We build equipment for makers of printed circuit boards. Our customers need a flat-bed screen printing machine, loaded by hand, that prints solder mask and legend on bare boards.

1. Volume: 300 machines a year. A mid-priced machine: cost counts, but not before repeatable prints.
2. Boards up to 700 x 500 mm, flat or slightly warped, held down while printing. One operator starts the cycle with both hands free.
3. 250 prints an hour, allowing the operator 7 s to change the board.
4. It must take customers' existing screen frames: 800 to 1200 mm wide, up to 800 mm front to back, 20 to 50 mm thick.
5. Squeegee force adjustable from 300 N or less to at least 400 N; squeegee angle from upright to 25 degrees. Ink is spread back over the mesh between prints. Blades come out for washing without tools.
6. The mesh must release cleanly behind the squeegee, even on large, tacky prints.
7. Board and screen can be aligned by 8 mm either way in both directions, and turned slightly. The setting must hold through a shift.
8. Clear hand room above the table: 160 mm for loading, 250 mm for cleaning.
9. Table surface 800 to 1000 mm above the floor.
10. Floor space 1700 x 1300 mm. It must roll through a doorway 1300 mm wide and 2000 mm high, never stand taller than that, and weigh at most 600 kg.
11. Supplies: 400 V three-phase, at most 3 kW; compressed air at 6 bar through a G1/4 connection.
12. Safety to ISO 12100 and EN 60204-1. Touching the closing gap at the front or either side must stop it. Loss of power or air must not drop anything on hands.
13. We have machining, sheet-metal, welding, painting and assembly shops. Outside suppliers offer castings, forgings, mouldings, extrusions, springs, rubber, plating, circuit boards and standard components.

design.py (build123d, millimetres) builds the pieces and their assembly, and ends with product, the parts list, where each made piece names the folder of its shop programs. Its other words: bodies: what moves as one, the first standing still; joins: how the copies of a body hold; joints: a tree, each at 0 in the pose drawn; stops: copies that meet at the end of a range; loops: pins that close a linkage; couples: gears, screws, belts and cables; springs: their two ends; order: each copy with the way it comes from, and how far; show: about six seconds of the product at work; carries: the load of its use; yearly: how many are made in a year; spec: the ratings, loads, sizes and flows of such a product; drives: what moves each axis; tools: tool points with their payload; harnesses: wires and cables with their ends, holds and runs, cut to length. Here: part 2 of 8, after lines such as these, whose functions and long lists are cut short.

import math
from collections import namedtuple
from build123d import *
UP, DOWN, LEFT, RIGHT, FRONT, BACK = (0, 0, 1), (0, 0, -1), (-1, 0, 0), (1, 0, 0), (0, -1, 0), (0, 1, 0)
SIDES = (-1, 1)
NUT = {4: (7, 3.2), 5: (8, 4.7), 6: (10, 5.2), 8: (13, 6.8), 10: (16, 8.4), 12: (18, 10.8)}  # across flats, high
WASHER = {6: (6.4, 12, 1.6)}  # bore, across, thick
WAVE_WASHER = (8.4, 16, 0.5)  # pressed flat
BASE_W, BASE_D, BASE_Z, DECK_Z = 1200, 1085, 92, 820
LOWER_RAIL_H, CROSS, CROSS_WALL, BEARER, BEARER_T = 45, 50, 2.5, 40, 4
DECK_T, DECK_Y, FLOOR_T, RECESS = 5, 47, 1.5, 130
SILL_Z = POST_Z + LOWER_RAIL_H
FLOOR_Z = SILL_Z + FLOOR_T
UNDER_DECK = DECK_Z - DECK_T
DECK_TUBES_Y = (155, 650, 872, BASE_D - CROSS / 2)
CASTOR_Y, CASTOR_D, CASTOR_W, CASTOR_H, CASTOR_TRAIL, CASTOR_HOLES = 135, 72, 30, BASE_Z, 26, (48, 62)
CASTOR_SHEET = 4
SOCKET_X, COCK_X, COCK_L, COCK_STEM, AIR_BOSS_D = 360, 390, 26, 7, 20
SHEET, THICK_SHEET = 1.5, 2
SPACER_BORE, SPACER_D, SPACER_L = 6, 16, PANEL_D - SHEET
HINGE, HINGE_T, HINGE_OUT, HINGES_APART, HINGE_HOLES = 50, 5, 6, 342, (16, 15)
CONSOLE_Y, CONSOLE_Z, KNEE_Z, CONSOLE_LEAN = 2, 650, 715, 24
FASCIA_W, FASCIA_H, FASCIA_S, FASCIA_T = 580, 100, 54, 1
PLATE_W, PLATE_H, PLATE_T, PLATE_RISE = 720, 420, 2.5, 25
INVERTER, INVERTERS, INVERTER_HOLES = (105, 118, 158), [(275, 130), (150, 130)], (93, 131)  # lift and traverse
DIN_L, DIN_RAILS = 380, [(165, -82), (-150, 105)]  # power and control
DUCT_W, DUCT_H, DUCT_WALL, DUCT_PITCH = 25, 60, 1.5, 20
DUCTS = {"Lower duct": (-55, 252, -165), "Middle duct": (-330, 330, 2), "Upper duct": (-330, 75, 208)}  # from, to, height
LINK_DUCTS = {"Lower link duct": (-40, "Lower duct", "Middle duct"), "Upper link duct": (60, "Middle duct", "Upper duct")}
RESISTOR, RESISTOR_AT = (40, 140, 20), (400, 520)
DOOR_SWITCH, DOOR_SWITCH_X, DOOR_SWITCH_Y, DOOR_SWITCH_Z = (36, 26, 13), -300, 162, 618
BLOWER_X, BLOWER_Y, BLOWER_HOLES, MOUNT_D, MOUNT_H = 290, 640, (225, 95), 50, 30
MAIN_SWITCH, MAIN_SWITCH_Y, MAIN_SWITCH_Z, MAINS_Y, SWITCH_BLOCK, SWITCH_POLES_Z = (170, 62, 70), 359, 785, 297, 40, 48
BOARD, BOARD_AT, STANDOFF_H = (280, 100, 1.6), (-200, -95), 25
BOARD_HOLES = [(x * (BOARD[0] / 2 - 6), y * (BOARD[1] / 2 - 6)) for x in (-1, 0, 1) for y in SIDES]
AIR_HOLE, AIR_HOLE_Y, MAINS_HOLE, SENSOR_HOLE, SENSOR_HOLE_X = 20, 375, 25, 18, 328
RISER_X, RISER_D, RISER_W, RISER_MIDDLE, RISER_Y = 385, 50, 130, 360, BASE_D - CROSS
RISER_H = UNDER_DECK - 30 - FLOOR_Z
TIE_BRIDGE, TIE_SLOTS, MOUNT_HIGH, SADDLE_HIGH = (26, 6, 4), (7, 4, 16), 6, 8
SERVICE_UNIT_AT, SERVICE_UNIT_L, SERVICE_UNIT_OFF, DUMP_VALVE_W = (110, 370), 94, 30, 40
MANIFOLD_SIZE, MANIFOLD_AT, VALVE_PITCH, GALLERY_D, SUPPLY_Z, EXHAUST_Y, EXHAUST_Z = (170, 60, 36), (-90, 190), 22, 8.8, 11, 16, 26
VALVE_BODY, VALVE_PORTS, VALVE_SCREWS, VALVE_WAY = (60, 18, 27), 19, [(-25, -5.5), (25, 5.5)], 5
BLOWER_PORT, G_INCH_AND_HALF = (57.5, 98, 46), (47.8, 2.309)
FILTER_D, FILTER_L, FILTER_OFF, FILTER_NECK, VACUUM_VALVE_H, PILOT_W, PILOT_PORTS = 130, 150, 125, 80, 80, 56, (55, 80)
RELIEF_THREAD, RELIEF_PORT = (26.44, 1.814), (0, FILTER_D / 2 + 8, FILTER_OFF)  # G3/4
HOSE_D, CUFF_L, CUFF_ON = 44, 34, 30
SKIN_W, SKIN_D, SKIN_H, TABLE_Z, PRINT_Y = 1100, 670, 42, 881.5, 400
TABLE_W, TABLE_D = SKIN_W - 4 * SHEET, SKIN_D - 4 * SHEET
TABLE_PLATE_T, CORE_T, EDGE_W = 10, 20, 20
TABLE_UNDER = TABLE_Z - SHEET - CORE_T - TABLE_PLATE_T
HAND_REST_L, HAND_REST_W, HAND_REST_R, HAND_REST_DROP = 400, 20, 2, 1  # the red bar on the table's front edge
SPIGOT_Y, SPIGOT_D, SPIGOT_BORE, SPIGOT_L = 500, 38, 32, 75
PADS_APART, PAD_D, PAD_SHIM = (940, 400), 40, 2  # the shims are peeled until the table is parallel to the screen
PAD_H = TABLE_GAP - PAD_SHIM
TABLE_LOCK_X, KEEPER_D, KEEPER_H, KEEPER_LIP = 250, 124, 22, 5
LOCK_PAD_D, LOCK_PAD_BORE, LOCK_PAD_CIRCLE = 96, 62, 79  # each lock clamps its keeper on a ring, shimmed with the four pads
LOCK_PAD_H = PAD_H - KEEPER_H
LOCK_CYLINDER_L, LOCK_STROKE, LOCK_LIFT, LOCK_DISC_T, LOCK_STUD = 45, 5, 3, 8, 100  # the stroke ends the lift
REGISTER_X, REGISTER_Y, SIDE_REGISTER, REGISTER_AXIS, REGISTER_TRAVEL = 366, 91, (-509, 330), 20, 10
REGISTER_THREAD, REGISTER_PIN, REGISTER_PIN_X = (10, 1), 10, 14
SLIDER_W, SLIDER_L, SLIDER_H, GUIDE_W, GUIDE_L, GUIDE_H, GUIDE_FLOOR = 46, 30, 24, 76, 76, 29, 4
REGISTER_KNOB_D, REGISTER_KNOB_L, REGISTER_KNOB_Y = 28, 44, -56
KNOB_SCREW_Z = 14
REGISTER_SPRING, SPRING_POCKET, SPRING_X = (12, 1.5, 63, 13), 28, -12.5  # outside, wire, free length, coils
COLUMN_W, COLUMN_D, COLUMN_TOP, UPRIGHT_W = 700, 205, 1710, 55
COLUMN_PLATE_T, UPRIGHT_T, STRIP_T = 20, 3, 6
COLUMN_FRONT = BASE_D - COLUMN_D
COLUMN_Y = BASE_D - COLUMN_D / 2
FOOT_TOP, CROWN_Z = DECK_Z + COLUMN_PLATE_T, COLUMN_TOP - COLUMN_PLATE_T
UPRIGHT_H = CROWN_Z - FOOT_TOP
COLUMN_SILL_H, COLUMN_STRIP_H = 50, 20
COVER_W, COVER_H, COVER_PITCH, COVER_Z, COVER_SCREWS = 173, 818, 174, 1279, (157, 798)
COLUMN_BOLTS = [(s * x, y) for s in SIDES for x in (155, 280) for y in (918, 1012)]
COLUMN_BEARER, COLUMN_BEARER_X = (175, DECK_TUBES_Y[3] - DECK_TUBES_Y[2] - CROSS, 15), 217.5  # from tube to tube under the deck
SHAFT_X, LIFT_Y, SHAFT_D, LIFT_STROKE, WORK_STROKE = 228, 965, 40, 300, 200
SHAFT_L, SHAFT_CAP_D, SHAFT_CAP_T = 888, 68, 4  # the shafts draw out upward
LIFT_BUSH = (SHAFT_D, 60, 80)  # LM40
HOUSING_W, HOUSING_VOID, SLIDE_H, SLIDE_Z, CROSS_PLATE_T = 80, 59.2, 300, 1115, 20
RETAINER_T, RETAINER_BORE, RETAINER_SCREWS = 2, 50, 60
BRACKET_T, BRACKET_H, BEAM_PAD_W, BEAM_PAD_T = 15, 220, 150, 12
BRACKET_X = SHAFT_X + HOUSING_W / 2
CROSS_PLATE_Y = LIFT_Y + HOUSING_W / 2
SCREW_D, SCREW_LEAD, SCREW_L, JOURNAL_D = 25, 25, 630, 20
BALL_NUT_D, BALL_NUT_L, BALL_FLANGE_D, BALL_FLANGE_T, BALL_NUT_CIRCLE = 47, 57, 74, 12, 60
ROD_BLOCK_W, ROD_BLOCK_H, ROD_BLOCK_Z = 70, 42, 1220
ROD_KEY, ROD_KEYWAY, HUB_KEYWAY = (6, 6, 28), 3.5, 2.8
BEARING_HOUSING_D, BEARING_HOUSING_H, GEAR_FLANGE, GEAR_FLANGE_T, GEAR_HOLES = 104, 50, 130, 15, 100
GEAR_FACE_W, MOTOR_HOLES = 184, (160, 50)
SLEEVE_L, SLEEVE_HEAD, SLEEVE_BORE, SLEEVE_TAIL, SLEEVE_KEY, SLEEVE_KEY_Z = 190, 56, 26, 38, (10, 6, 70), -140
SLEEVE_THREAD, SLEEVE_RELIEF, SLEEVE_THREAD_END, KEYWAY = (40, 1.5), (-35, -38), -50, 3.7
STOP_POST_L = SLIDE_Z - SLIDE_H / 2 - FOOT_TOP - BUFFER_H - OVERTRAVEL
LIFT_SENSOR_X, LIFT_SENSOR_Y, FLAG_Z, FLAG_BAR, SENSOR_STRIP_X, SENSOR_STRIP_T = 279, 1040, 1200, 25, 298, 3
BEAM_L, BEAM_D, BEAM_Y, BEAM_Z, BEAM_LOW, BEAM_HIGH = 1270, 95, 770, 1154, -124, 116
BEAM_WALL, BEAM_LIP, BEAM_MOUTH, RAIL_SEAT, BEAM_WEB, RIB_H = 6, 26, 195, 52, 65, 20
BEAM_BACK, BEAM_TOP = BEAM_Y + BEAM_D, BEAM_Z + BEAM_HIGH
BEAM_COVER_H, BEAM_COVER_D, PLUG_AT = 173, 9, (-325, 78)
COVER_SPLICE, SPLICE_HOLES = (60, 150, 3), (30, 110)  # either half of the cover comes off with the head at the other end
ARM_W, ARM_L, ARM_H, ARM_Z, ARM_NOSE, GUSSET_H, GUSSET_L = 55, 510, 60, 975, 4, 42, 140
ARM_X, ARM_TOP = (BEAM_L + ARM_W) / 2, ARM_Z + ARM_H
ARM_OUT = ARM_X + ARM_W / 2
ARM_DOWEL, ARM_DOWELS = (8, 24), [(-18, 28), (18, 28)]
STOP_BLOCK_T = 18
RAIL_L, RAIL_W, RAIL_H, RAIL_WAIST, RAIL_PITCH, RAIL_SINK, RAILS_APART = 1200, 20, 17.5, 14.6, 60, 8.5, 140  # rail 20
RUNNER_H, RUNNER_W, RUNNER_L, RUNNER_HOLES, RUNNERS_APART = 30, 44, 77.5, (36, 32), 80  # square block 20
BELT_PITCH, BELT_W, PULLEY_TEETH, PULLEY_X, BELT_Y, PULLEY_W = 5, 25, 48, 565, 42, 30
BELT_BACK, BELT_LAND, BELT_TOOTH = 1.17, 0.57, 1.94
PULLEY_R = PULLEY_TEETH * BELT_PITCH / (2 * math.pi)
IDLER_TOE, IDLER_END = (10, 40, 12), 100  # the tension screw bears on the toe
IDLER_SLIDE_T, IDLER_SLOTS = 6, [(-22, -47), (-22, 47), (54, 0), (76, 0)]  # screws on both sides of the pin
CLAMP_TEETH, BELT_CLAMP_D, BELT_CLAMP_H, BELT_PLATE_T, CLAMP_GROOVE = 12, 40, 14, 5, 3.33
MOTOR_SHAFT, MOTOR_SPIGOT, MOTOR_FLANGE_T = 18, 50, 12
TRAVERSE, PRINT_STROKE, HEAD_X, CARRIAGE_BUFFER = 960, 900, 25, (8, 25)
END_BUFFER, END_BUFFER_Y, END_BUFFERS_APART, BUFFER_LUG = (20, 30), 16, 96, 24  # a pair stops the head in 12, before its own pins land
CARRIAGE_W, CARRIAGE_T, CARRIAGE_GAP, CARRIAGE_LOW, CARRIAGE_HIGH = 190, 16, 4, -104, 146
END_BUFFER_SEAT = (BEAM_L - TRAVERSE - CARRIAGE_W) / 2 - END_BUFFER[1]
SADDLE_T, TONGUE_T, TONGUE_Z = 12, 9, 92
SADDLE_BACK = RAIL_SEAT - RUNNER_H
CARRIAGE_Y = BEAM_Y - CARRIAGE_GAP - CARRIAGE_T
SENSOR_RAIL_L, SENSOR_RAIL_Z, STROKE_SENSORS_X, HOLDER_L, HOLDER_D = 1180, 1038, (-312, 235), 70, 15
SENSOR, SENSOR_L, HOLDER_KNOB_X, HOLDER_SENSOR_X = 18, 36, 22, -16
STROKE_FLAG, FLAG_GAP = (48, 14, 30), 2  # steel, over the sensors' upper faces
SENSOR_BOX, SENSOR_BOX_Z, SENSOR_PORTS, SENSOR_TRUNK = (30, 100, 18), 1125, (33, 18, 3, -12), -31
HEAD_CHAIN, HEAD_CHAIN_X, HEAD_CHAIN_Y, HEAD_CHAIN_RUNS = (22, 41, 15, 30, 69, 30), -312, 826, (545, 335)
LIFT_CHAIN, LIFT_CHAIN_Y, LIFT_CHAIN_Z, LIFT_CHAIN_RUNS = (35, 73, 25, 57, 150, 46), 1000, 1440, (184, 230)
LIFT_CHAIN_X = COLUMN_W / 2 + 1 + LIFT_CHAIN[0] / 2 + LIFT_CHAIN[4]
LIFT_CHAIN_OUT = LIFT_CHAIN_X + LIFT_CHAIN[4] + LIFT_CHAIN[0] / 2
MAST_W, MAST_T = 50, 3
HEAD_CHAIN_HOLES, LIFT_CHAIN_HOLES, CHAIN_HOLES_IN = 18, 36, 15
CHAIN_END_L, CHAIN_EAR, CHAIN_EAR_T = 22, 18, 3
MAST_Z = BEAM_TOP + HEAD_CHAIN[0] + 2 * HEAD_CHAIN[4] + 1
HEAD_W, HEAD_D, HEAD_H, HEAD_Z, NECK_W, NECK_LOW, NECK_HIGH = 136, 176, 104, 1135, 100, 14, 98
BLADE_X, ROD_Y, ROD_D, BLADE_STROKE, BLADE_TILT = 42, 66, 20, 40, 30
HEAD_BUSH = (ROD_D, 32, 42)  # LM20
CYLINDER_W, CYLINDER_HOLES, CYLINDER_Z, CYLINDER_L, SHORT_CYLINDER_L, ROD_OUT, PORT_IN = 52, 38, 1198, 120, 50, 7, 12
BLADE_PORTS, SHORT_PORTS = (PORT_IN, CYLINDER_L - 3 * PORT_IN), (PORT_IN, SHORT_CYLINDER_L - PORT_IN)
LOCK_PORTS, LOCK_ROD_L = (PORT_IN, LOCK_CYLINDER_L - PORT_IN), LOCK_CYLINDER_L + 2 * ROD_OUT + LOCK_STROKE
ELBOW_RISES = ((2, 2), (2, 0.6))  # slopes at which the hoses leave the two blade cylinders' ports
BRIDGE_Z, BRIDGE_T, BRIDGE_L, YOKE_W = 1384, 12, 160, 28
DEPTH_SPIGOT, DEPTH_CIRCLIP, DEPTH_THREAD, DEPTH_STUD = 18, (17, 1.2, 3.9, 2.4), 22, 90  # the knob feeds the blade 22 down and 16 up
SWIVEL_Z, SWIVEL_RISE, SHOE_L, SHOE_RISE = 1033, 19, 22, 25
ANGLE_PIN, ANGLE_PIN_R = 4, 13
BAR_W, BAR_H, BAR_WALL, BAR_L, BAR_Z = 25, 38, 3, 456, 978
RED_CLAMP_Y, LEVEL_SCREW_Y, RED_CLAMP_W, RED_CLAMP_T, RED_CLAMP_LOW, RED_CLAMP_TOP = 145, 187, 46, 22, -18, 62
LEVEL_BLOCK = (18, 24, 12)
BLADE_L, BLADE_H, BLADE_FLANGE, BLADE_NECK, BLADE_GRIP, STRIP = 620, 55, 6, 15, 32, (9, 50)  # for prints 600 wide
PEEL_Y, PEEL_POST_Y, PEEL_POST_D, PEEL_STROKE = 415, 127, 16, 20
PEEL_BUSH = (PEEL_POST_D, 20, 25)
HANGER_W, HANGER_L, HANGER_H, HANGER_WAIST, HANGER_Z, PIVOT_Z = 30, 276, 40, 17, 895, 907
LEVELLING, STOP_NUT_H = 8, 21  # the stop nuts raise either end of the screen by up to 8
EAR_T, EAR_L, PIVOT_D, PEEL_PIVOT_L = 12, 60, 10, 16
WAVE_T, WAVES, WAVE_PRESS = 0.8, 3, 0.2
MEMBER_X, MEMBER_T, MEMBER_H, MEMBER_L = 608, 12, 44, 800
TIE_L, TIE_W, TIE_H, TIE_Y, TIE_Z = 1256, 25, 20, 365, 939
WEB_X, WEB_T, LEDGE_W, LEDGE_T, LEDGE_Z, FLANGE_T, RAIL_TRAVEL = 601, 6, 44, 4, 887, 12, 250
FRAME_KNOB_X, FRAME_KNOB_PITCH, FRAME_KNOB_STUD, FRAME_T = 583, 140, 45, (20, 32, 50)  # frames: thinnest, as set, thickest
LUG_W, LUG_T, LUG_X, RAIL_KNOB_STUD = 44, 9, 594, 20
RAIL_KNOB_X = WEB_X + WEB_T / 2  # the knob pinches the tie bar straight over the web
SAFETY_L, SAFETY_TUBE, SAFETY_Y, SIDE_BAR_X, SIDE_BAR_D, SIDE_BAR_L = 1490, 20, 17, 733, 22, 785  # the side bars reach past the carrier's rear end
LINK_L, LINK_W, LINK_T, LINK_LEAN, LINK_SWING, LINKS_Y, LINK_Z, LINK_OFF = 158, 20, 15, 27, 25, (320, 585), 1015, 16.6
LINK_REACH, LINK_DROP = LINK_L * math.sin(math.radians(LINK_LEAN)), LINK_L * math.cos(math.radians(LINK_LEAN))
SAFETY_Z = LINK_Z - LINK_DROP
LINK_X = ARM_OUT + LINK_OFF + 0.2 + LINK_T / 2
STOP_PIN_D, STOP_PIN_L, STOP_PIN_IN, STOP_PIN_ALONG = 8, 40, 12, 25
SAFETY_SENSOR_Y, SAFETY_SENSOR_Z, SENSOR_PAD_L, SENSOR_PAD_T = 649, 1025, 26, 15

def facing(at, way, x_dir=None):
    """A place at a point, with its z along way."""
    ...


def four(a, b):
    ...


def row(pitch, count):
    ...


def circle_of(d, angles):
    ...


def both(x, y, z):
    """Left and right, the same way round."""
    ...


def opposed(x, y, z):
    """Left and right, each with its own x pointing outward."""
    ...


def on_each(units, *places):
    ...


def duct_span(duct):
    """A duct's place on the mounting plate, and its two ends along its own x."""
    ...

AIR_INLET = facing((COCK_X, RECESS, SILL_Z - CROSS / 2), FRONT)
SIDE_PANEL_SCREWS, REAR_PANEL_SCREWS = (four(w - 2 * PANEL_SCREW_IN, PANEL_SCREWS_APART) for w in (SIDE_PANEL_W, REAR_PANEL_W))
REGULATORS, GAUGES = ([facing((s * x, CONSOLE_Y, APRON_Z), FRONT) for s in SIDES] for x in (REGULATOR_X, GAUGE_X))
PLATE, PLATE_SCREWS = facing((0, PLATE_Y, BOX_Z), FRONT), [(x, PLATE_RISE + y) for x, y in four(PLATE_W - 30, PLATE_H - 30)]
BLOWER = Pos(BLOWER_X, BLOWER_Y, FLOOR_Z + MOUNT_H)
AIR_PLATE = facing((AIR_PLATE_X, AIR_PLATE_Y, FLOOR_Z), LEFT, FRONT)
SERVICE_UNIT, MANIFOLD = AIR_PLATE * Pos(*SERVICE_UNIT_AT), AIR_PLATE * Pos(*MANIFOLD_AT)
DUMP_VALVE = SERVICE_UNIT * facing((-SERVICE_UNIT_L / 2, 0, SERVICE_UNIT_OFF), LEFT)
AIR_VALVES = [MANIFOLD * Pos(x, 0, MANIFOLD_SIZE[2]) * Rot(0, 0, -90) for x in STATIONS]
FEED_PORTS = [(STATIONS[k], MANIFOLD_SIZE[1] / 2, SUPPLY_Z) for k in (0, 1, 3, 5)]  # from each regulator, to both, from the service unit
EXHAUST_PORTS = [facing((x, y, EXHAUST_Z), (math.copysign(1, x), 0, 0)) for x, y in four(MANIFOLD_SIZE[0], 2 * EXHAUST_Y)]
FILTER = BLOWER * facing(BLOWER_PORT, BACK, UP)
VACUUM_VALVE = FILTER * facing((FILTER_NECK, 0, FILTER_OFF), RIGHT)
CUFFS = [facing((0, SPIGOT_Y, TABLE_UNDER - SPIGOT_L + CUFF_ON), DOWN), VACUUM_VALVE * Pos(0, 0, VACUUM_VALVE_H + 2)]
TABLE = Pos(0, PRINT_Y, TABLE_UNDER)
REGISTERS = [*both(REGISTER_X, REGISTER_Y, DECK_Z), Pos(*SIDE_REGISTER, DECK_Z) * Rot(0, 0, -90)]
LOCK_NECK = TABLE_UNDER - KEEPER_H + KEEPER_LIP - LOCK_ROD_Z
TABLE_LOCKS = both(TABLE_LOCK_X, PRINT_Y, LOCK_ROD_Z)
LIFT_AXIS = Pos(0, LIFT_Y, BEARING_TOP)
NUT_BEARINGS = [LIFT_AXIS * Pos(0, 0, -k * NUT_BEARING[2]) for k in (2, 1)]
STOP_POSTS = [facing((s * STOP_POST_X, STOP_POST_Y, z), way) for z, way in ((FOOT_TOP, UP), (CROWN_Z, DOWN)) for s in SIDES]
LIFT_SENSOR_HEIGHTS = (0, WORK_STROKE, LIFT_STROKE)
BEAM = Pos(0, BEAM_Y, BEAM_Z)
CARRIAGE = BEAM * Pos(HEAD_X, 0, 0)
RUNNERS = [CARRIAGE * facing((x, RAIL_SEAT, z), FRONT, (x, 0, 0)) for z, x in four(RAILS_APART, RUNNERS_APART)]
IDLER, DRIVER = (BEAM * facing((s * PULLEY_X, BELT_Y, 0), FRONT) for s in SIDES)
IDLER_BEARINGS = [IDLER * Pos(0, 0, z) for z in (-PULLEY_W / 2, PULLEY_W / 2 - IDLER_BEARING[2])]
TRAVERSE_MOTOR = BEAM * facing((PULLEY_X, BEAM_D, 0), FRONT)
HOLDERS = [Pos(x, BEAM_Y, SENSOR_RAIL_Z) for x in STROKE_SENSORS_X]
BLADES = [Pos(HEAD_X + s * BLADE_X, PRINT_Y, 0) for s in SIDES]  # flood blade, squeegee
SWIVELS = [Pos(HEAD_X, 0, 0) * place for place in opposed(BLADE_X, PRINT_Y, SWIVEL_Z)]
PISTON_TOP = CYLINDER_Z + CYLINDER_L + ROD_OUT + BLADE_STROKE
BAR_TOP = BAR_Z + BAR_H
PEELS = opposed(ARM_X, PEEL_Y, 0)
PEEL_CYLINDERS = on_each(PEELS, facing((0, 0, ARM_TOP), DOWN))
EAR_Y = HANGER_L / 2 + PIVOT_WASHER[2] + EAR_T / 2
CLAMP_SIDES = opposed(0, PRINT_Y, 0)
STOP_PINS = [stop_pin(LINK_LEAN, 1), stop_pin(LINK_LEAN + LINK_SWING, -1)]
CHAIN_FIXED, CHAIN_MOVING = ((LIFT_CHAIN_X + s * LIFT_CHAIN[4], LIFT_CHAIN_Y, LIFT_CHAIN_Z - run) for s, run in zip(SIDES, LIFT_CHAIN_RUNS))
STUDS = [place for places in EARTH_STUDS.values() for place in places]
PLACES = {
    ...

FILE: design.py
    "Air grommet": [Pos(COCK_X, AIR_HOLE_Y, FLOOR_Z)],
    "Deck grommet": [Pos(RISER_X, LIFT_CHAIN_Y, DECK_Z)],
    "Cable riser": [Pos(RISER_MIDDLE, RISER_Y - SHEET, FLOOR_Z)],
    "Earth stud": STUDS,
    "Earth nut": on_each(STUDS, Pos(0, 0, 2)),
    "Air plate": [AIR_PLATE],
    "Air service unit": [SERVICE_UNIT],
    "Dump valve": [DUMP_VALVE],
    "Valve manifold": [MANIFOLD],
    "Manifold plug": [MANIFOLD * facing((MANIFOLD_SIZE[0] / 2, 0, SUPPLY_Z), RIGHT)],
    "Solenoid valve": AIR_VALVES,
    "Silencer": on_each([MANIFOLD], *EXHAUST_PORTS),
    "Air fitting": [
        AIR_INLET * facing((0, 0, -CROSS), DOWN),
        DUMP_VALVE * Pos(0, 0, DUMP_VALVE_W),
        SERVICE_UNIT * facing((SERVICE_UNIT_L / 2, 0, SERVICE_UNIT_OFF), RIGHT),
        *on_each(REGULATORS, *(facing((s * 20, 0, -28), (s, 0, 0)) for s in SIDES))[1:],
        *(MANIFOLD * facing(port, BACK) for port in FEED_PORTS),
    ],
    "Supply tee": [REGULATORS[0] * facing((-20, 0, -28), LEFT, DOWN)],
    "Hose fitting": [
        *on_each(AIR_VALVES, *(Pos(x, 0, VALVE_BODY[2]) for x in row(VALVE_PORTS, 2))),
        *(VACUUM_VALVE * facing((-PILOT_W / 2, y, VACUUM_VALVE_H / 2), LEFT) for y in PILOT_PORTS),
        *on_each(REGULATORS, facing((0, 0, -46), DOWN)),
    ],
    "Gauge fitting": on_each(GAUGES, facing((0, 0, -29), DOWN)),
    "Vacuum filter": [FILTER],
    "Relief valve": [FILTER * facing(RELIEF_PORT, BACK)],
    "Vacuum valve": [VACUUM_VALVE],
    "Hose cuff": CUFFS,
    "Hose clip": on_each(CUFFS, Pos(0, 0, CUFF_ON / 2)),
    "Exhaust silencer": [BLOWER * facing((-BLOWER_PORT[0], *BLOWER_PORT[1:]), BACK)],
    "Blower": [BLOWER],
    "Blower mount": [BLOWER * Pos(x, y, -MOUNT_H) for x, y in four(*BLOWER_HOLES)],
    "Mount nut": [Pos(BLOWER_X + x, BLOWER_Y + y, SILL_Z - BEARER_T - NUT[10][1]) for x, y in four(*BLOWER_HOLES)],
    # table
    "Table plate": [TABLE],
    "Table long edge": [TABLE * Pos(0, y, TABLE_PLATE_T) for y in row(TABLE_D - EDGE_W, 2)],
    "Table side edge": both((TABLE_W - EDGE_W) / 2, PRINT_Y, TABLE_UNDER + TABLE_PLATE_T),
    "Table core": [TABLE * Pos(0, 0, TABLE_PLATE_T)],
    "Table skin": [Pos(0, PRINT_Y, TABLE_Z)],
    "Hand rest": [Pos(0, PRINT_Y - (SKIN_D + HAND_REST_W) / 2, TABLE_Z - HAND_REST_DROP - HAND_REST_W / 2)],
    "Suction spigot": [Pos(0, SPIGOT_Y, TABLE_UNDER)],
    "Pad shim": [Pos(x, PRINT_Y + y, DECK_Z) for x, y in four(*PADS_APART)],
    "Table pad": [Pos(x, PRINT_Y + y, DECK_Z + PAD_SHIM) for x, y in four(*PADS_APART)],
    "Lock shim": both(TABLE_LOCK_X, PRINT_Y, DECK_Z),
    "Lock pad": both(TABLE_LOCK_X, PRINT_Y, DECK_Z + PAD_SHIM),
    "Keeper": both(TABLE_LOCK_X, PRINT_Y, TABLE_UNDER - KEEPER_H),
    "Lock disc": TABLE_LOCKS,
    "Lock cylinder": opposed(TABLE_LOCK_X, PRINT_Y, UNDER_DECK),
    "Lock piston": TABLE_LOCKS,
    "Draw stud": on_each(TABLE_LOCKS, Pos(0, 0, LOCK_NECK + LOCK_DISC_T - 1)),
    "Draw nut": on_each(TABLE_LOCKS, *(facing((0, 0, -LOCK_ROD_L - k * NUT[8][1]), DOWN) for k in (0, 1))),
    "Register guide": REGISTERS,
    "Register slider": on_each(REGISTERS, Pos(0, 0, GUIDE_FLOOR)),
    "Register pin": on_each(REGISTERS, Pos(REGISTER_PIN_X, 0, GUIDE_FLOOR + 4)),
    "Register screw": on_each(REGISTERS, facing((0, 0, REGISTER_AXIS), BACK)),
    "Register knob": on_each(REGISTERS, facing((0, REGISTER_KNOB_Y, REGISTER_AXIS), FRONT)),
    "Knob set screw": on_each(REGISTERS, facing((0, REGISTER_KNOB_Y - KNOB_SCREW_Z, REGISTER_AXIS - REGISTER_THREAD[0] / 2 + 1 - 8), DOWN)),
    "Register nut": on_each(REGISTERS, facing((0, GUIDE_L / 2 + 0.05, REGISTER_AXIS), BACK)),
    "Register spring": on_each(REGISTERS, facing((SPRING_X, SLIDER_L / 2 - SPRING_POCKET, REGISTER_AXIS), BACK)),
    # column and lift
    "Column foot": [Pos(0, COLUMN_Y, DECK_Z)],
    "Column bearer": both(COLUMN_BEARER_X, sum(DECK_TUBES_Y[2:]) / 2, UNDER_DECK - COLUMN_BEARER[2]),
    "Column crown": [Pos(0, COLUMN_Y, CROWN_Z)],
    "Left upright": opposed(COLUMN_W / 2, COLUMN_Y, FOOT_TOP)[:1],
    "Right upright": opposed(COLUMN_W / 2, COLUMN_Y, FOOT_TOP)[1:],
    "Column sill": [Pos(0, COLUMN_FRONT + SHEET, FOOT_TOP)],
    "Column strip": [Pos(0, COLUMN_FRONT + SHEET, CROWN_Z - COLUMN_STRIP_H)],
    "Column cover": [facing((x, COLUMN_FRONT + SHEET, COVER_Z), FRONT) for x in row(COVER_PITCH, 3)],
    "Column back": [facing((0, BASE_D, FOOT_TOP + UPRIGHT_H / 2), BACK, LEFT)],
    "Sensor strip": [Pos(SENSOR_STRIP_X, LIFT_SENSOR_Y, FLAG_Z)],
    "Lift sensor": [facing((LIFT_SENSOR_X, LIFT_SENSOR_Y, FLAG_Z + z), RIGHT) for z in LIFT_SENSOR_HEIGHTS],
    "Lift flag": [Pos(LIFT_SENSOR_X - 1.5, CROSS_PLATE_Y + CROSS_PLATE_T, FLAG_Z)],
    "Lift shaft": both(SHAFT_X, LIFT_Y, COLUMN_TOP - SHAFT_L),
    "Shaft cap": both(SHAFT_X, LIFT_Y, COLUMN_TOP),
    "Bush housing": both(SHAFT_X, LIFT_Y, SLIDE_Z),
    "Lift bush": [Pos(x, LIFT_Y, SLIDE_Z + z - LIFT_BUSH[2] / 2) for x, z in four(2 * SHAFT_X, SLIDE_H - LIFT_BUSH[2])],
    "Bush retainer": [facing((x, LIFT_Y, SLIDE_Z + z), (0, 0, z)) for x, z in four(2 * SHAFT_X, SLIDE_H)],
    "Cross plate": [Pos(0, CROSS_PLATE_Y, SLIDE_Z)],
    "Lift bracket": [Pos(-BRACKET_X, LIFT_Y, BEAM_Z) * Rot(0, 180, 0), Pos(BRACKET_X, LIFT_Y, BEAM_Z)],
    "Beam pad": [Pos(-BRACKET_X, BEAM_BACK, BEAM_Z) * Rot(0, 180, 0), Pos(BRACKET_X, BEAM_BACK, BEAM_Z)],
    "Rod block": [Pos(0, LIFT_Y, ROD_BLOCK_Z)],
    "Lift rod": [Pos(0, LIFT_Y, ROD_BLOCK_Z)],
    "Rod key": [facing((JOURNAL_D / 2 - ROD_KEYWAY, LIFT_Y, ROD_BLOCK_Z + ROD_BLOCK_H / 2), RIGHT, UP)],
    "Rod lock nut": [Pos(0, LIFT_Y, ROD_BLOCK_Z + ROD_BLOCK_H)],
    "Rod set screw": [facing((0, LIFT_Y - JOURNAL_D / 2 + 1 - 20, ROD_BLOCK_Z + ROD_BLOCK_H / 2), FRONT)],
    "Ball nut": [LIFT_AXIS * Pos(0, 0, SLEEVE_HEAD)],
    "Nut sleeve": [LIFT_AXIS],
    "Sleeve key": [LIFT_AXIS * facing((SLEEVE_TAIL / 2 - KEYWAY, 0, SLEEVE_KEY_Z), RIGHT, UP)],
    "Sleeve lock nut": [NUT_BEARINGS[0] * Rot(180, 0, 0)],
    "Nut bearing inner": NUT_BEARINGS,
    "Nut bearing outer": NUT_BEARINGS,
    "Bearing housing": [Pos(0, LIFT_Y, FOOT_TOP)],
    "Pilot ring": [Pos(0, LIFT_Y, FOOT_TOP)],
    "Bearing cap": [LIFT_AXIS],
    "Lift motor case": [Pos(0, LIFT_Y, UNDER_DECK)],
    "Lift motor shaft": [Pos(0, LIFT_Y, UNDER_DECK)],
    "Stop post": STOP_POSTS,
    "Landing stop": on_each(STOP_POSTS[:2], Pos(0, 0, STOP_POST_L)),
    "Lift buffer": on_each(STOP_POSTS[2:], Pos(0, 0, STOP_POST_L)),
    "Lift chain": [facing((LIFT_CHAIN_X, LIFT_CHAIN_Y, LIFT_CHAIN_Z), FRONT, DOWN)],
    "Lift chain end": [facing((COLUMN_W / 2, LIFT_CHAIN_Y, CHAIN_FIXED[2] + CHAIN_END_L / 2), RIGHT, UP)],
    "Chain bracket": [Pos(LIFT_CHAIN_OUT, BEAM_BACK, LIFT_CHAIN_Z - LIFT_CHAIN_RUNS[1])],
    # beam
    "Beam": [BEAM],
    "Left end block": [BEAM * Pos(-ARM_X, 0, 0)],
    "Right end block": [BEAM * Pos(ARM_X, 0, 0)],
    "Stop block": [BEAM * Pos(-BEAM_L / 2, 0, 0) * Rot(0, 180, 0), BEAM * Pos(BEAM_L / 2, 0, 0)],
    "End buffer": [BEAM * facing((s * (BEAM_L / 2 - END_BUFFER_SEAT), END_BUFFER_Y, z), (-s, 0, 0)) for s in SIDES for z in row(END_BUFFERS_APART, 2)],
    "Beam cover": [BEAM],
    "Right beam cover": [BEAM],
    "Cover splice": [BEAM * facing((0, SHEET, 0), BACK)],
    "Grease plug": [BEAM * facing((PLUG_AT[0], 0, PLUG_AT[1]), FRONT)],
    "Left arm": [Pos(-ARM_X, BEAM_Y, ARM_Z)],
    "Right arm": [Pos(ARM_X, BEAM_Y, ARM_Z)],
    "Arm dowel": [facing((s * ARM_X + x, BEAM_Y - ARM_DOWEL[1] / 2, ARM_Z + z), BACK) for s in SIDES for x, z in ARM_DOWELS],
    "Traverse rail": [BEAM * facing((0, RAIL_SEAT, z), FRONT) for z in row(RAILS_APART, 2)],
    "Runner block": RUNNERS,
    "Grease nipple": [
        *(facing((s * SHAFT_X, CROSS_PLATE_Y, SLIDE_Z), BACK) for s in SIDES),
        LIFT_AXIS * facing((BALL_FLANGE_D / 2, 0, SLEEVE_HEAD + BALL_FLANGE_T / 2), RIGHT),
    ],
    "Angled nipple": on_each(RUNNERS, facing((RUNNER_L / 2, 0, RUNNER_H - 6), RIGHT, UP)),
    "Saddle": [CARRIAGE],
    "Carriage buffer": [CARRIAGE * facing((s * CARRIAGE_W / 2, 2, z), (s, 0, 0)) for s in SIDES for z in row(2 * TONGUE_Z, 2)],
    "Belt clamp": [CARRIAGE * Pos(0, SADDLE_BACK, -PULLEY_R)],
    "Belt plate": [CARRIAGE * Pos(0, BELT_Y, -PULLEY_R - BELT_BACK - BELT_PLATE_T)],
    "Traverse belt": [IDLER],
    "Drive pulley": [DRIVER],
    "Idler pulley": [IDLER],
    "Idler bearing inner": IDLER_BEARINGS,
    "Idler bearing outer": IDLER_BEARINGS,
    "Idler pin": [IDLER],
    "Idler circlip": [IDLER * Pos(0, 0, PULLEY_W / 2)],
    "Idler slide": [BEAM * facing((-PULLEY_X, BEAM_WEB, 0), FRONT)],
    "Idler toe": [BEAM * facing((-PULLEY_X, BEAM_WEB, 0), FRONT) * Pos(IDLER_END, 0, IDLER_SLIDE_T)],
    "Slide washer": [BEAM * facing((x - PULLEY_X, BEAM_WEB - IDLER_SLIDE_T, z), FRONT) for x, z in IDLER_SLOTS],
    "Tension lug": [BEAM * facing((112 - PULLEY_X, BEAM_WEB, 0), FRONT)],
    "Traverse motor case": [TRAVERSE_MOTOR],
    "Traverse motor shaft": [TRAVERSE_MOTOR],
    "Pulley washer": [DRIVER * Pos(0, 0, PULLEY_W / 2)],
    "Sensor rail": [Pos(0, BEAM_Y, SENSOR_RAIL_Z)],
    "Sensor holder": HOLDERS,
    "Holder knob": on_each(HOLDERS, facing((HOLDER_KNOB_X, -28, 0), FRONT)),
    "Holder knob stud": on_each(HOLDERS, facing((HOLDER_KNOB_X, -28, 0), FRONT)),
    "Stroke sensor": on_each(HOLDERS, facing((HOLDER_SENSOR_X, -HOLDER_D, 0), FRONT)),
    "Sensor box": [facing((ARM_X, BEAM_BACK, SENSOR_BOX_Z), BACK, LEFT)],
    "Head chain": [facing((HEAD_CHAIN_X, HEAD_CHAIN_Y, BEAM_TOP + HEAD_CHAIN[0] / 2 + HEAD_CHAIN[4]), FRONT)],
    "Head chain end": [facing((HEAD_CHAIN_X + HEAD_CHAIN_RUNS[1] - CHAIN_END_L / 2, HEAD_CHAIN_Y, MAST_Z), DOWN)],
    # print head
    "Carriage plate": [Pos(HEAD_X, CARRIAGE_Y, BEAM_Z)],
    "Stroke flag": [Pos(HEAD_X, CARRIAGE_Y, SENSOR_RAIL_Z + SENSOR / 2 + FLAG_GAP)],
    "Chain mast": [Pos(HEAD_X, CARRIAGE_Y + CARRIAGE_T, BEAM_Z + CARRIAGE_HIGH)],
    "Head": [Pos(HEAD_X, PRINT_Y, HEAD_Z)],
    "Head bush": on_each(BLADES, *(Pos(0, s * ROD_Y, z) for s in SIDES for z in (HEAD_Z, HEAD_Z + HEAD_H - HEAD_BUSH[2]))),
    "Blade cylinder": [blade * Pos(0, 0, CYLINDER_Z) * Rot(0, 0, turn) for blade, turn in zip(BLADES, (0, 180))],  # ports outward
    "Blade piston": on_each(BLADES, Pos(0, 0, PISTON_TOP)),
    "Depth stud": on_each(BLADES, Pos(0, 0, PISTON_TOP - 14 + DEPTH_STUD)),
    "Depth lock nut": on_each(BLADES, Pos(0, 0, BRIDGE_Z + BRIDGE_T + DEPTH_THREAD)),
    "Depth circlip": on_each(BLADES, facing((0, 0, BRIDGE_Z), DOWN)),
    "Depth knob": on_each(BLADES, Pos(0, 0, BRIDGE_Z + BRIDGE_T)),
    "Bridge": on_each(BLADES, Pos(0, 0, BRIDGE_Z)),
    "Guide rod": on_each(BLADES, *(Pos(0, s * ROD_Y, SWIVEL_Z + SHOE_RISE) for s in SIDES)),
    "Rod shoe": on_each(BLADES, Pos(0, -ROD_Y, SWIVEL_Z), Pos(0, ROD_Y, SWIVEL_Z) * Rot(0, 0, 180)),
    "Swivel": SWIVELS,
    "Angle pin": on_each(SWIVELS, facing((0, SHOE_L / 2 - ROD_Y - 3.5, ANGLE_PIN_R), BACK)),
    "Angle washer": on_each(BLADES, *(facing((0, s * (ROD_Y + SHOE_L / 2), SWIVEL_Z), (0, s, 0)) for s in SIDES)),
    "Angle screw": on_each(BLADES, *(facing((0, s * (ROD_Y + SHOE_L / 2 + WAVE_WASHER[2]), SWIVEL_Z), (0, s, 0)) for s in SIDES)),
    "Blade bar": on_each(BLADES, Pos(0, 0, BAR_Z + BAR_H / 2)),
    "Blade clamp": on_each(BLADES, *(Pos(0, s * RED_CLAMP_Y, BAR_Z) for s in SIDES)),
    "Blade knob": on_each(BLADES, *(Pos(0, s * RED_CLAMP_Y, BAR_TOP + 30) for s in SIDES)),
    "Blade knob stud": on_each(BLADES, *(Pos(0, s * RED_CLAMP_Y, BAR_TOP + 30) for s in SIDES)),
    "Level knob": on_each(BLADES, *(Pos(0, s * LEVEL_SCREW_Y, BAR_Z + 60) for s in SIDES)),
    "Level knob stud": on_each(BLADES, *(Pos(0, s * LEVEL_SCREW_Y, BAR_Z + 60) for s in SIDES)),
    "Level lock nut": on_each(BLADES, *(Pos(0, s * LEVEL_SCREW_Y, BAR_TOP) for s in SIDES)),
    "Level block": on_each(BLADES, *(Pos(0, s * LEVEL_SCREW_Y, BAR_TOP - BAR_WALL - LEVEL_BLOCK[2]) for s in SIDES)),
    "Flood blade": [BLADES[0] * Pos(0, 0, BAR_Z)],
    "Squeegee holder": [BLADES[1] * Pos(0, 0, BAR_Z)],
    "Squeegee": [BLADES[1] * Pos(0, 0, BAR_Z - BLADE_H)],
    "Air elbow": [facing((TABLE_LOCK_X + CYLINDER_W / 2, PRINT_Y, UNDER_DECK - z), RIGHT, FRONT) for z in LOCK_PORTS],
    "Air tee": [facing((-TABLE_LOCK_X - CYLINDER_W / 2, PRINT_Y, UNDER_DECK - z), LEFT) for z in LOCK_PORTS],

    "Throttle elbow": [
        *(facing((s * (ARM_X + CYLINDER_W / 2), PEEL_Y, ARM_TOP + z), (s, 0, 0)) for s in SIDES for z in SHORT_PORTS),
        *(blade * facing((s * CYLINDER_W / 2, 0, CYLINDER_Z + z), (s, 0, 0), (0, 1, rise)) for s, blade, rises in zip(SIDES, BLADES, ELBOW_RISES) for z, rise in zip(BLADE_PORTS, rises)),
    ],
    # screen holder
    "Short cylinder": PEEL_CYLINDERS,
    "Short piston": on_each(PEEL_CYLINDERS, Pos(0, 0, ROD_OUT + PEEL_STROKE)),
    "Peel stud": on_each(PEELS, Pos(0, 0, HANGER_Z + HANGER_WAIST)),
    "Peel post": on_each(PEELS, *(Pos(0, s * PEEL_POST_Y, HANGER_Z + HANGER_H) for s in SIDES)),
    "Peel bush": on_each(PEELS, *(Pos(0, s * PEEL_POST_Y, z) for s in SIDES for z in (ARM_Z, ARM_TOP - PEEL_BUSH[2]))),
    "Stop nut": on_each(PEELS, *(Pos(0, s * PEEL_POST_Y, ARM_TOP) for s in SIDES)),
    "Stop lock nut": on_each(PEELS, *(Pos(0, s * PEEL_POST_Y, ARM_TOP + STOP_NUT_H) for s in SIDES)),
    "Hanger": on_each(PEELS, Pos(0, 0, HANGER_Z)),
    "Pivot ear": on_each(PEELS[:1], *(Pos(0, s * EAR_Y, PIVOT_Z) for s in SIDES)),
    "Slotted ear": on_each(PEELS[1:], *(Pos(0, s * EAR_Y, PIVOT_Z) for s in SIDES)),
    "Peel pivot": on_each(PEELS, *(facing((0, s * (HANGER_L / 2 + PEEL_PIVOT_L), PIVOT_Z), (0, s, 0)) for s in SIDES)),
    "Thrust washer": [facing((s * ARM_X, PEEL_Y - HANGER_L / 2, PIVOT_Z), FRONT) for s in SIDES],
    "Wave washer": [facing((s * ARM_X, PEEL_Y + HANGER_L / 2 - WAVE_PRESS, PIVOT_Z), BACK) for s in SIDES],
    "Left member": on_each(CLAMP_SIDES[:1], Pos(MEMBER_X, 0, TIE_Z)),
    "Right member": on_each(CLAMP_SIDES[1:], Pos(MEMBER_X, 0, TIE_Z)),
    "Tie bar": [Pos(0, PRINT_Y + s * TIE_Y, TIE_Z) for s in SIDES],
    "Clamp rail": on_each(CLAMP_SIDES, Pos(WEB_X, 0, TIE_Z)),
    "Rail lug": on_each(CLAMP_SIDES, Pos(LUG_X, TIE_Y, TIE_Z)),  # left front, right rear
    "Mirrored rail lug": on_each(CLAMP_SIDES, Pos(LUG_X, -TIE_Y, TIE_Z) * Rot(0, 0, 180)),
    "Rail knob": on_each(CLAMP_SIDES, *(Pos(RAIL_KNOB_X, s * TIE_Y, TIE_Z + TIE_H + RAIL_KNOB_STUD) for s in SIDES)),
    "Rail knob stud": on_each(CLAMP_SIDES, *(Pos(RAIL_KNOB_X, s * TIE_Y, TIE_Z + TIE_H + RAIL_KNOB_STUD) for s in SIDES)),
    "Lock wheel": on_each(CLAMP_SIDES, *(Pos(RAIL_KNOB_X, s * TIE_Y, TIE_Z + TIE_H + LUG_T) for s in SIDES)),
    "Frame knob": on_each(CLAMP_SIDES, *(Pos(FRAME_KNOB_X, y, LEDGE_Z + FRAME_T[1] + FRAME_KNOB_STUD) for y in row(FRAME_KNOB_PITCH, 4))),
    "Frame knob stud": on_each(CLAMP_SIDES, *(Pos(FRAME_KNOB_X, y, LEDGE_Z + FRAME_T[1] + FRAME_KNOB_STUD) for y in row(FRAME_KNOB_PITCH, 4))),
    # safety bar
    "Safety tube": [Pos(0, SAFETY_Y - SAFETY_TUBE / 2, SAFETY_Z)],
    "Tube plug": [facing((s * SAFETY_L / 2, SAFETY_Y - SAFETY_TUBE / 2, SAFETY_Z), (s, 0, 0)) for s in SIDES],
    "Side bar": [Pos(-SIDE_BAR_X, SAFETY_Y, SAFETY_Z) * Rot(0, 180, 0), Pos(SIDE_BAR_X, SAFETY_Y, SAFETY_Z)],
    "Front link": on_each(both(LINK_X, LINKS_Y[0], LINK_Z), Rot(-LINK_LEAN, 0, 0)),
    "Rear link": on_each(both(LINK_X, LINKS_Y[1], LINK_Z), Rot(-LINK_LEAN, 0, 0)),
    "Link spacer": [facing((s * ARM_OUT, y, LINK_Z), (s, 0, 0)) for s in SIDES for y in LINKS_Y],
    "Upper pivot": [facing((s * (ARM_OUT + 32), y, LINK_Z), (s, 0, 0)) for s in SIDES for y in LINKS_Y],
    "Lower pivot": [facing((s * (ARM_OUT + LINK_OFF), y - LINK_REACH, SAFETY_Z), (-s, 0, 0)) for s in SIDES for y in LINKS_Y],
    "Stop pin": [facing((s * (ARM_OUT - STOP_PIN_IN), y, z), (s, 0, 0)) for s in SIDES for y, z in STOP_PINS],
    "Sensor pad": [facing((s * ARM_OUT, SAFETY_SENSOR_Y, SAFETY_SENSOR_Z), (s, 0, 0), FRONT) for s in SIDES],
    "Safety sensor": [facing((s * (ARM_OUT + SENSOR_PAD_T + SENSOR / 2) - SENSOR / 2, SAFETY_SENSOR_Y, SAFETY_SENSOR_Z), RIGHT, FRONT) for s in SIDES],
}

# The screwed joints. Each stands once: it places its screws, and gives the pieces their holes.

Fastening = namedtuple("Fastening", "on kind d length seats way into through sunk nut", defaults=((), (), 0, 0))
# on: the piece under the heads, in whose coordinates seats and way (of the shanks) are given; into: the tapped pieces;
# through: further pieces with clearance holes; sunk: depth of the counterbore; nut: how far from the seat a nut bears
CAP, BUTTON = "Cap screw", "Button screw"
END_SCREWS = [(y, z) for y in (16, BEAM_D - 12) for z in (BEAM_LOW + 11, BEAM_HIGH - 9)]
ARM_SCREWS = [(0, ARM_Z + z - BEAM_Z) for z in (14, 42, 86)]

FASTENINGS = {
    "castors": Fastening("Castor plate", BUTTON, 8, 12, [(x, y, -CASTOR_SHEET) for x, y in four(*CASTOR_HOLES)], UP, ["Sole"]),
    "side panels": Fastening("Side panel", BUTTON, 5, 20, [(x, y, 0) for x, y in SIDE_PANEL_SCREWS], DOWN, ["Front post", "Right front post", "Rear post", "Right rear post"]),
    "rear panel": Fastening("Rear panel", BUTTON, 5, 20, [(x, y, 0) for x, y in REAR_PANEL_SCREWS], DOWN, ["Rear post", "Right rear post"]),
    "frame leaves": Fastening("Hinge frame leaf", BUTTON, 5, 12, [(HINGE_HOLES[0], HINGE_OUT - HINGE_T, s * HINGE_HOLES[1]) for s in SIDES], BACK),
    "door leaves": Fastening("Hinge door leaf", BUTTON, 5, 12, [(-HINGE_HOLES[0], HINGE_OUT - HINGE_T, s * HINGE_HOLES[1]) for s in SIDES], BACK),
    "lock tongue": Fastening("Lock tongue", BUTTON, 5, 10, [(0, 0, -3)], UP, ["Lock handle"]),
    "fascia": Fastening("Fascia", BUTTON, 4, 8, [(x, FASCIA_S + y, FASCIA_T) for x, y in four(FASCIA_W - 14, FASCIA_H - 14)], DOWN, ["Console"]),
    "console top": Fastening("Deck", BUTTON, 4, 10, [(x, DECK_Y + 16, 0) for x in row(320, 4)], DOWN, ["Console"]),
    "console bottom": Fastening("Console", BUTTON, 5, 10, [(x, RECESS + 11 - CONSOLE_Y, CONSOLE_Z - KNEE_Z) for x in row(330, 3)], UP, ["Door header"]),
    "mounting plate": Fastening("Mounting plate", BUTTON, 5, 25, [(x, y, 0) for x, y in PLATE_SCREWS], DOWN, through=["Electrical box"], nut=PLATE_T + SPACER_L + SHEET),
    "inverters": Fastening("Inverter", BUTTON, 4, 8, [(x, y, 3) for x, y in four(*INVERTER_HOLES)], DOWN, ["Mounting plate"]),
    "DIN rails": Fastening("DIN rail", BUTTON, 4, 8, [(x, 0, 1) for x in row(DIN_L - 20, 2)], DOWN, ["Mounting plate"]),
    "main switch": Fastening("Main switch case", BUTTON, 4, 10, [(x, 0, 4) for x in row(MAIN_SWITCH[0] + 12, 2)], DOWN, ["Right top rail"]),
    "service unit": Fastening("Air service unit", BUTTON, 5, 10, [(0, y, 3) for y in row(48, 2)], DOWN, ["Air plate"]),
    "valves": Fastening("Solenoid valve", CAP, 3, 30, [(x, y, VALVE_BODY[2] - 3) for x, y in VALVE_SCREWS], DOWN, ["Valve manifold"], sunk=3),
    "manifold": Fastening("Air plate", BUTTON, 5, 12, [(MANIFOLD_AT[0] + x, MANIFOLD_AT[1] + y, -PLATE_T) for x, y in four(148, 44)], UP, ["Valve manifold"]),
    **{duct: Fastening(duct, BUTTON, 4, 8, [(x - s * 30, 0, DUCT_WALL) for s, x in zip(SIDES, duct_span(duct)[1])], DOWN, ["Mounting plate"]) for duct in (*DUCTS, *LINK_DUCTS)},
    "relay board": Fastening("Relay board", CAP, 3, 6, [(x, y, BOARD[2]) for x, y in BOARD_HOLES], DOWN),
    "resistor": Fastening("Brake resistor", BUTTON, 4, 10, [(0, y, 2) for y in row(RESISTOR[1] + 14, 2)], DOWN, through=["Electrical box"], nut=2 + SHEET),
    "switch bracket": Fastening("Switch bracket", BUTTON, 4, 10, [(x, 32, -PLATE_T) for x in row(22, 2)], UP, through=["Electrical box"], nut=PLATE_T + SHEET),
    "door switch": Fastening("Door switch", BUTTON, 4, 16, [(x, -4, DOOR_SWITCH[2]) for x in row(22, 2)], DOWN, ["Switch bracket"]),
    "riser head": Fastening("Cable riser", BUTTON, 5, 10, [(x, 0, RISER_H - 8) for x in row(RISER_W - 24, 2)], BACK, ["Cross tube"]),
    "riser foot": Fastening("Cable riser", BUTTON, 5, 10, [(x, -20, SHEET) for x in row(RISER_W - 24, 2)], DOWN, through=["Floor"], nut=SHEET + FLOOR_T),
    "saddles": Fastening("Tie saddle", BUTTON, 4, 8, [(0, 0, 3)], DOWN, ["Cross tube", "Deck", "Right upright", "Beam", "Left arm", "Right arm"], sunk=SADDLE_HIGH - 3),
    "sensor box": Fastening("Sensor box", CAP, 4, 25, [(0, y, SENSOR_BOX[2] - 4) for y in row(SENSOR_BOX[1] - 10, 2)], DOWN, ["Right end block"], sunk=4),
    "blower": Fastening("Blower", CAP, 10, 16, [(x, y, 8) for x, y in four(*BLOWER_HOLES)], DOWN),
    "spigot": Fastening("Suction spigot", CAP, 5, 12, [(x, y, -6) for x, y in circle_of(54, (30, 150, 270))], UP, ["Table plate"]),
    "table pads": Fastening("Table pad", CAP, 8, 25, [(0, 0, PAD_H - 11)], DOWN, ["Deck"], sunk=11),
    "lock pads": Fastening("Lock pad", BUTTON, 4, 10, [(x, y, LOCK_PAD_H - 3) for x, y in circle_of(LOCK_PAD_CIRCLE, (90, 210, 330))], DOWN, ["Deck"], ["Lock shim"], sunk=3),
    "keepers": Fastening("Keeper", CAP, 5, 20, [(x, y, 8) for x, y in circle_of(KEEPER_D - 14, (45, 135, 225, 315))], UP, ["Table plate"], sunk=8),
    "register guides": Fastening("Register guide", CAP, 6, 25, [(x, y, GUIDE_H - 9) for x, y in four(GUIDE_W - 15, GUIDE_L - 20)], DOWN, ["Deck", "Top rail"], sunk=9),
    "register knobs": Fastening("Register knob", CAP, 5, 25, [(0, 0, REGISTER_KNOB_L - 4)], DOWN, ["Register screw"], sunk=4),
    "column": Fastening("Column foot", CAP, 12, 40, [(x, y - COLUMN_Y, COLUMN_PLATE_T) for x, y in COLUMN_BOLTS], DOWN, ["Column bearer"], ["Deck"]),
    "lift shafts": Fastening("Shaft cap", BUTTON, 10, 25, [(0, 0, SHAFT_CAP_T)], DOWN, ["Lift shaft"]),
    "shaft caps": Fastening("Shaft cap", BUTTON, 5, 12, [(x, 0, SHAFT_CAP_T) for x in row(SHAFT_CAP_D - 14, 2)], DOWN, ["Column crown"]),
    "column covers": Fastening("Column cover", BUTTON, 4, 8, [(x, y, SHEET) for x, y in four(*COVER_SCREWS)], DOWN, ["Column sill", "Column strip"]),
    "column back": Fastening("Column back", BUTTON, 4, 8, [(x, y, SHEET) for x in row(COLUMN_W - UPRIGHT_W, 2) for y in row(400, 3)], DOWN, ["Left upright", "Right upright"]),
    "bush retainers": Fastening("Bush retainer", BUTTON, 5, 12, [(s * RETAINER_SCREWS / 2, s * RETAINER_SCREWS / 2, RETAINER_T) for s in SIDES], DOWN, ["Bush housing"]),
    "cross plate": Fastening("Cross plate", CAP, 8, 35, [(s * SHAFT_X + x, CROSS_PLATE_T, z) for s in SIDES for x, z in four(62, 120)], FRONT, ["Bush housing"]),
    "rod block": Fastening("Cross plate", CAP, 8, 35, [(x, CROSS_PLATE_T, ROD_BLOCK_Z + ROD_BLOCK_H / 2 - SLIDE_Z + z) for x, z in four(46, 20)], FRONT, ["Rod block"]),
    "lift brackets": Fastening("Lift bracket", CAP, 8, 30, [(BRACKET_T, y, z) for y, z in four(62, 160)], LEFT, ["Bush housing"]),
    "bracket pads": Fastening("Beam pad", CAP, 8, 20, [(BRACKET_T / 2, 8, z) for z in row(50, 3)], BACK, ["Lift bracket"], sunk=8),
    "lift flag": Fastening("Lift flag", CAP, 5, 35, [(x, FLAG_BAR, 0) for x in (-40, -22)], FRONT, ["Cross plate"]),
    "beam pads": Fastening("Beam pad", CAP, 8, 30, [(x, BEAM_PAD_T, z) for x in (102, 134) for z in row(RAILS_APART, 2)], FRONT, ["Beam"]),
    "ball nut": Fastening("Ball nut", CAP, 6, 20, [(x, y, BALL_FLANGE_T) for x, y in circle_of(BALL_NUT_CIRCLE, (30, 150, 210, 330))], DOWN, ["Nut sleeve"]),
    "bearing cap": Fastening("Bearing cap", CAP, 5, 16, [(x, y, 6) for x, y in circle_of(92, (0, 90, 180, 270))], DOWN, ["Bearing housing"]),
    "bearing housing": Fastening("Bearing housing", CAP, 10, 30, [(x, y, GEAR_FLANGE_T) for x, y in four(GEAR_HOLES, GEAR_HOLES)], DOWN, ["Column foot"]),
    "lift motor": Fastening("Column foot", CAP, 10, 40, [(x, LIFT_Y - COLUMN_Y + y, COLUMN_PLATE_T) for x, y in four(*MOTOR_HOLES)], DOWN, ["Lift motor case"]),
    "chain bracket": Fastening("Chain bracket", CAP, 6, 16, [(-24, MAST_T, z) for z in row(30, 2)], FRONT, ["Right end block"]),
    "lift chain": Fastening("Lift chain", CAP, 5, 16, [(LIFT_CHAIN_RUNS[1] - CHAIN_HOLES_IN, LIFT_CHAIN[4] + LIFT_CHAIN[2] / 2, z) for z in row(LIFT_CHAIN_HOLES, 2)], BACK, through=["Chain bracket"], nut=8),
    "lift chain end": Fastening("Lift chain end", BUTTON, 5, 12, [(0, y, CHAIN_EAR_T) for y in row(LIFT_CHAIN[1] + CHAIN_EAR + 4, 2)], DOWN, through=["Right upright"], nut=CHAIN_EAR_T + UPRIGHT_T),
    "left end block": Fastening("Left end block", CAP, 8, 60, [(15 - ARM_W / 2, y, z) for y, z in END_SCREWS], RIGHT, ["Beam"], sunk=15),
    "right end block": Fastening("Right end block", CAP, 8, 60, [(ARM_W / 2 - 15, y, z) for y, z in END_SCREWS], LEFT, ["Beam"], sunk=15),
    "left arm": Fastening("Left end block", CAP, 10, 55, [(x, 35, z) for x, z in ARM_SCREWS], FRONT, ["Left arm"], sunk=60),
    "right arm": Fastening("Right end block", CAP, 10, 55, [(x, 35, z) for x, z in ARM_SCREWS], FRONT, ["Right arm"], sunk=60),
    "stop blocks": Fastening("Stop block", CAP, 6, 25, [(6.5 - STOP_BLOCK_T, 27, z) for z in row(44, 2)], RIGHT, ["Left end block", "Right end block"], sunk=6.5),
    **{
        key: Fastening(cover, BUTTON, d, length, [(s * x / 2, 0, z) for z in row(apart, 2)], BACK, [into])
        for s, hand, cover in ((-1, "left", "Beam cover"), (1, "right", "Right beam cover"))
        for key, d, length, (x, apart), into in ((f"{hand} cover", 5, 12, (BEAM_L - STOP_BLOCK_T, 140), "Stop block"), (f"{hand} splice", 4, 8, SPLICE_HOLES, "Cover splice"))
    },
    "traverse rails": Fastening("Traverse rail", CAP, 5, 20, [(x, 0, RAIL_H - RAIL_SINK) for x in row(RAIL_PITCH, RAIL_L // RAIL_PITCH)], DOWN, ["Beam"], sunk=RAIL_SINK),
    "saddle": Fastening("Saddle", CAP, 5, 12, [(x + u, SADDLE_BACK - 6.8, z + v) for x, z in four(RUNNERS_APART, RAILS_APART) for u, v in four(*RUNNER_HOLES)], BACK, sunk=20),
    "belt clamp": Fastening("Saddle", CAP, 5, 16, [(x, SADDLE_BACK - 6.8, 9 - PULLEY_R) for x in row(30, 2)], BACK, ["Belt clamp"], sunk=6),
    "belt plate": Fastening("Belt clamp", BUTTON, 4, 20, [(x, BELT_CLAMP_D / 2 + y, BELT_CLAMP_H) for x, y in four(9 * BELT_PITCH, BELT_W + 6)], DOWN, ["Belt plate"]),
    "idler slide": Fastening("Idler slide", CAP, 6, 16, [(x, y, IDLER_SLIDE_T + WASHER[6][2]) for x, y in IDLER_SLOTS], DOWN, ["Beam"]),
    "tension lug": Fastening("Tension lug", CAP, 5, 25, [(0, y, 19) for y in row(26, 2)], DOWN, ["Beam"]),
    "tension screw": Fastening("Tension lug", CAP, 6, 25, [(13, 0, 11)], LEFT, ["Tension lug"]),
    "traverse motor": Fastening("Traverse motor case", CAP, 8, 30, [(x, y, -MOTOR_FLANGE_T) for x, y in four(100, RAILS_APART)], UP, ["Beam"]),
    "drive pulley": Fastening("Pulley washer", BUTTON, 6, 16, [(0, 0, 1.5)], DOWN, ["Traverse motor shaft"]),
    "sensor rail": Fastening("Sensor rail", CAP, 4, 12, [(x, -3.5, 0) for x in row(220, 5)], BACK, ["Beam"], sunk=4.5),
    "stroke sensors": Fastening("Stroke sensor", CAP, 3, 20, [(-6, y, SENSOR - 3) for y in row(10.5, 2)], DOWN, ["Sensor holder"], sunk=3),
    "head chain": Fastening("Head chain", BUTTON, 4, 10, [(HEAD_CHAIN_RUNS[0] - CHAIN_HOLES_IN, -HEAD_CHAIN[4] - HEAD_CHAIN[2] / 2, z) for z in row(HEAD_CHAIN_HOLES, 2)], FRONT, ["Beam"]),
    "head chain end": Fastening("Head chain end", CAP, 4, 12, [(0, y, CHAIN_EAR_T) for y in row(HEAD_CHAIN[1] + CHAIN_EAR + 4, 2)], DOWN, through=["Chain mast"], nut=CHAIN_EAR_T + MAST_T),
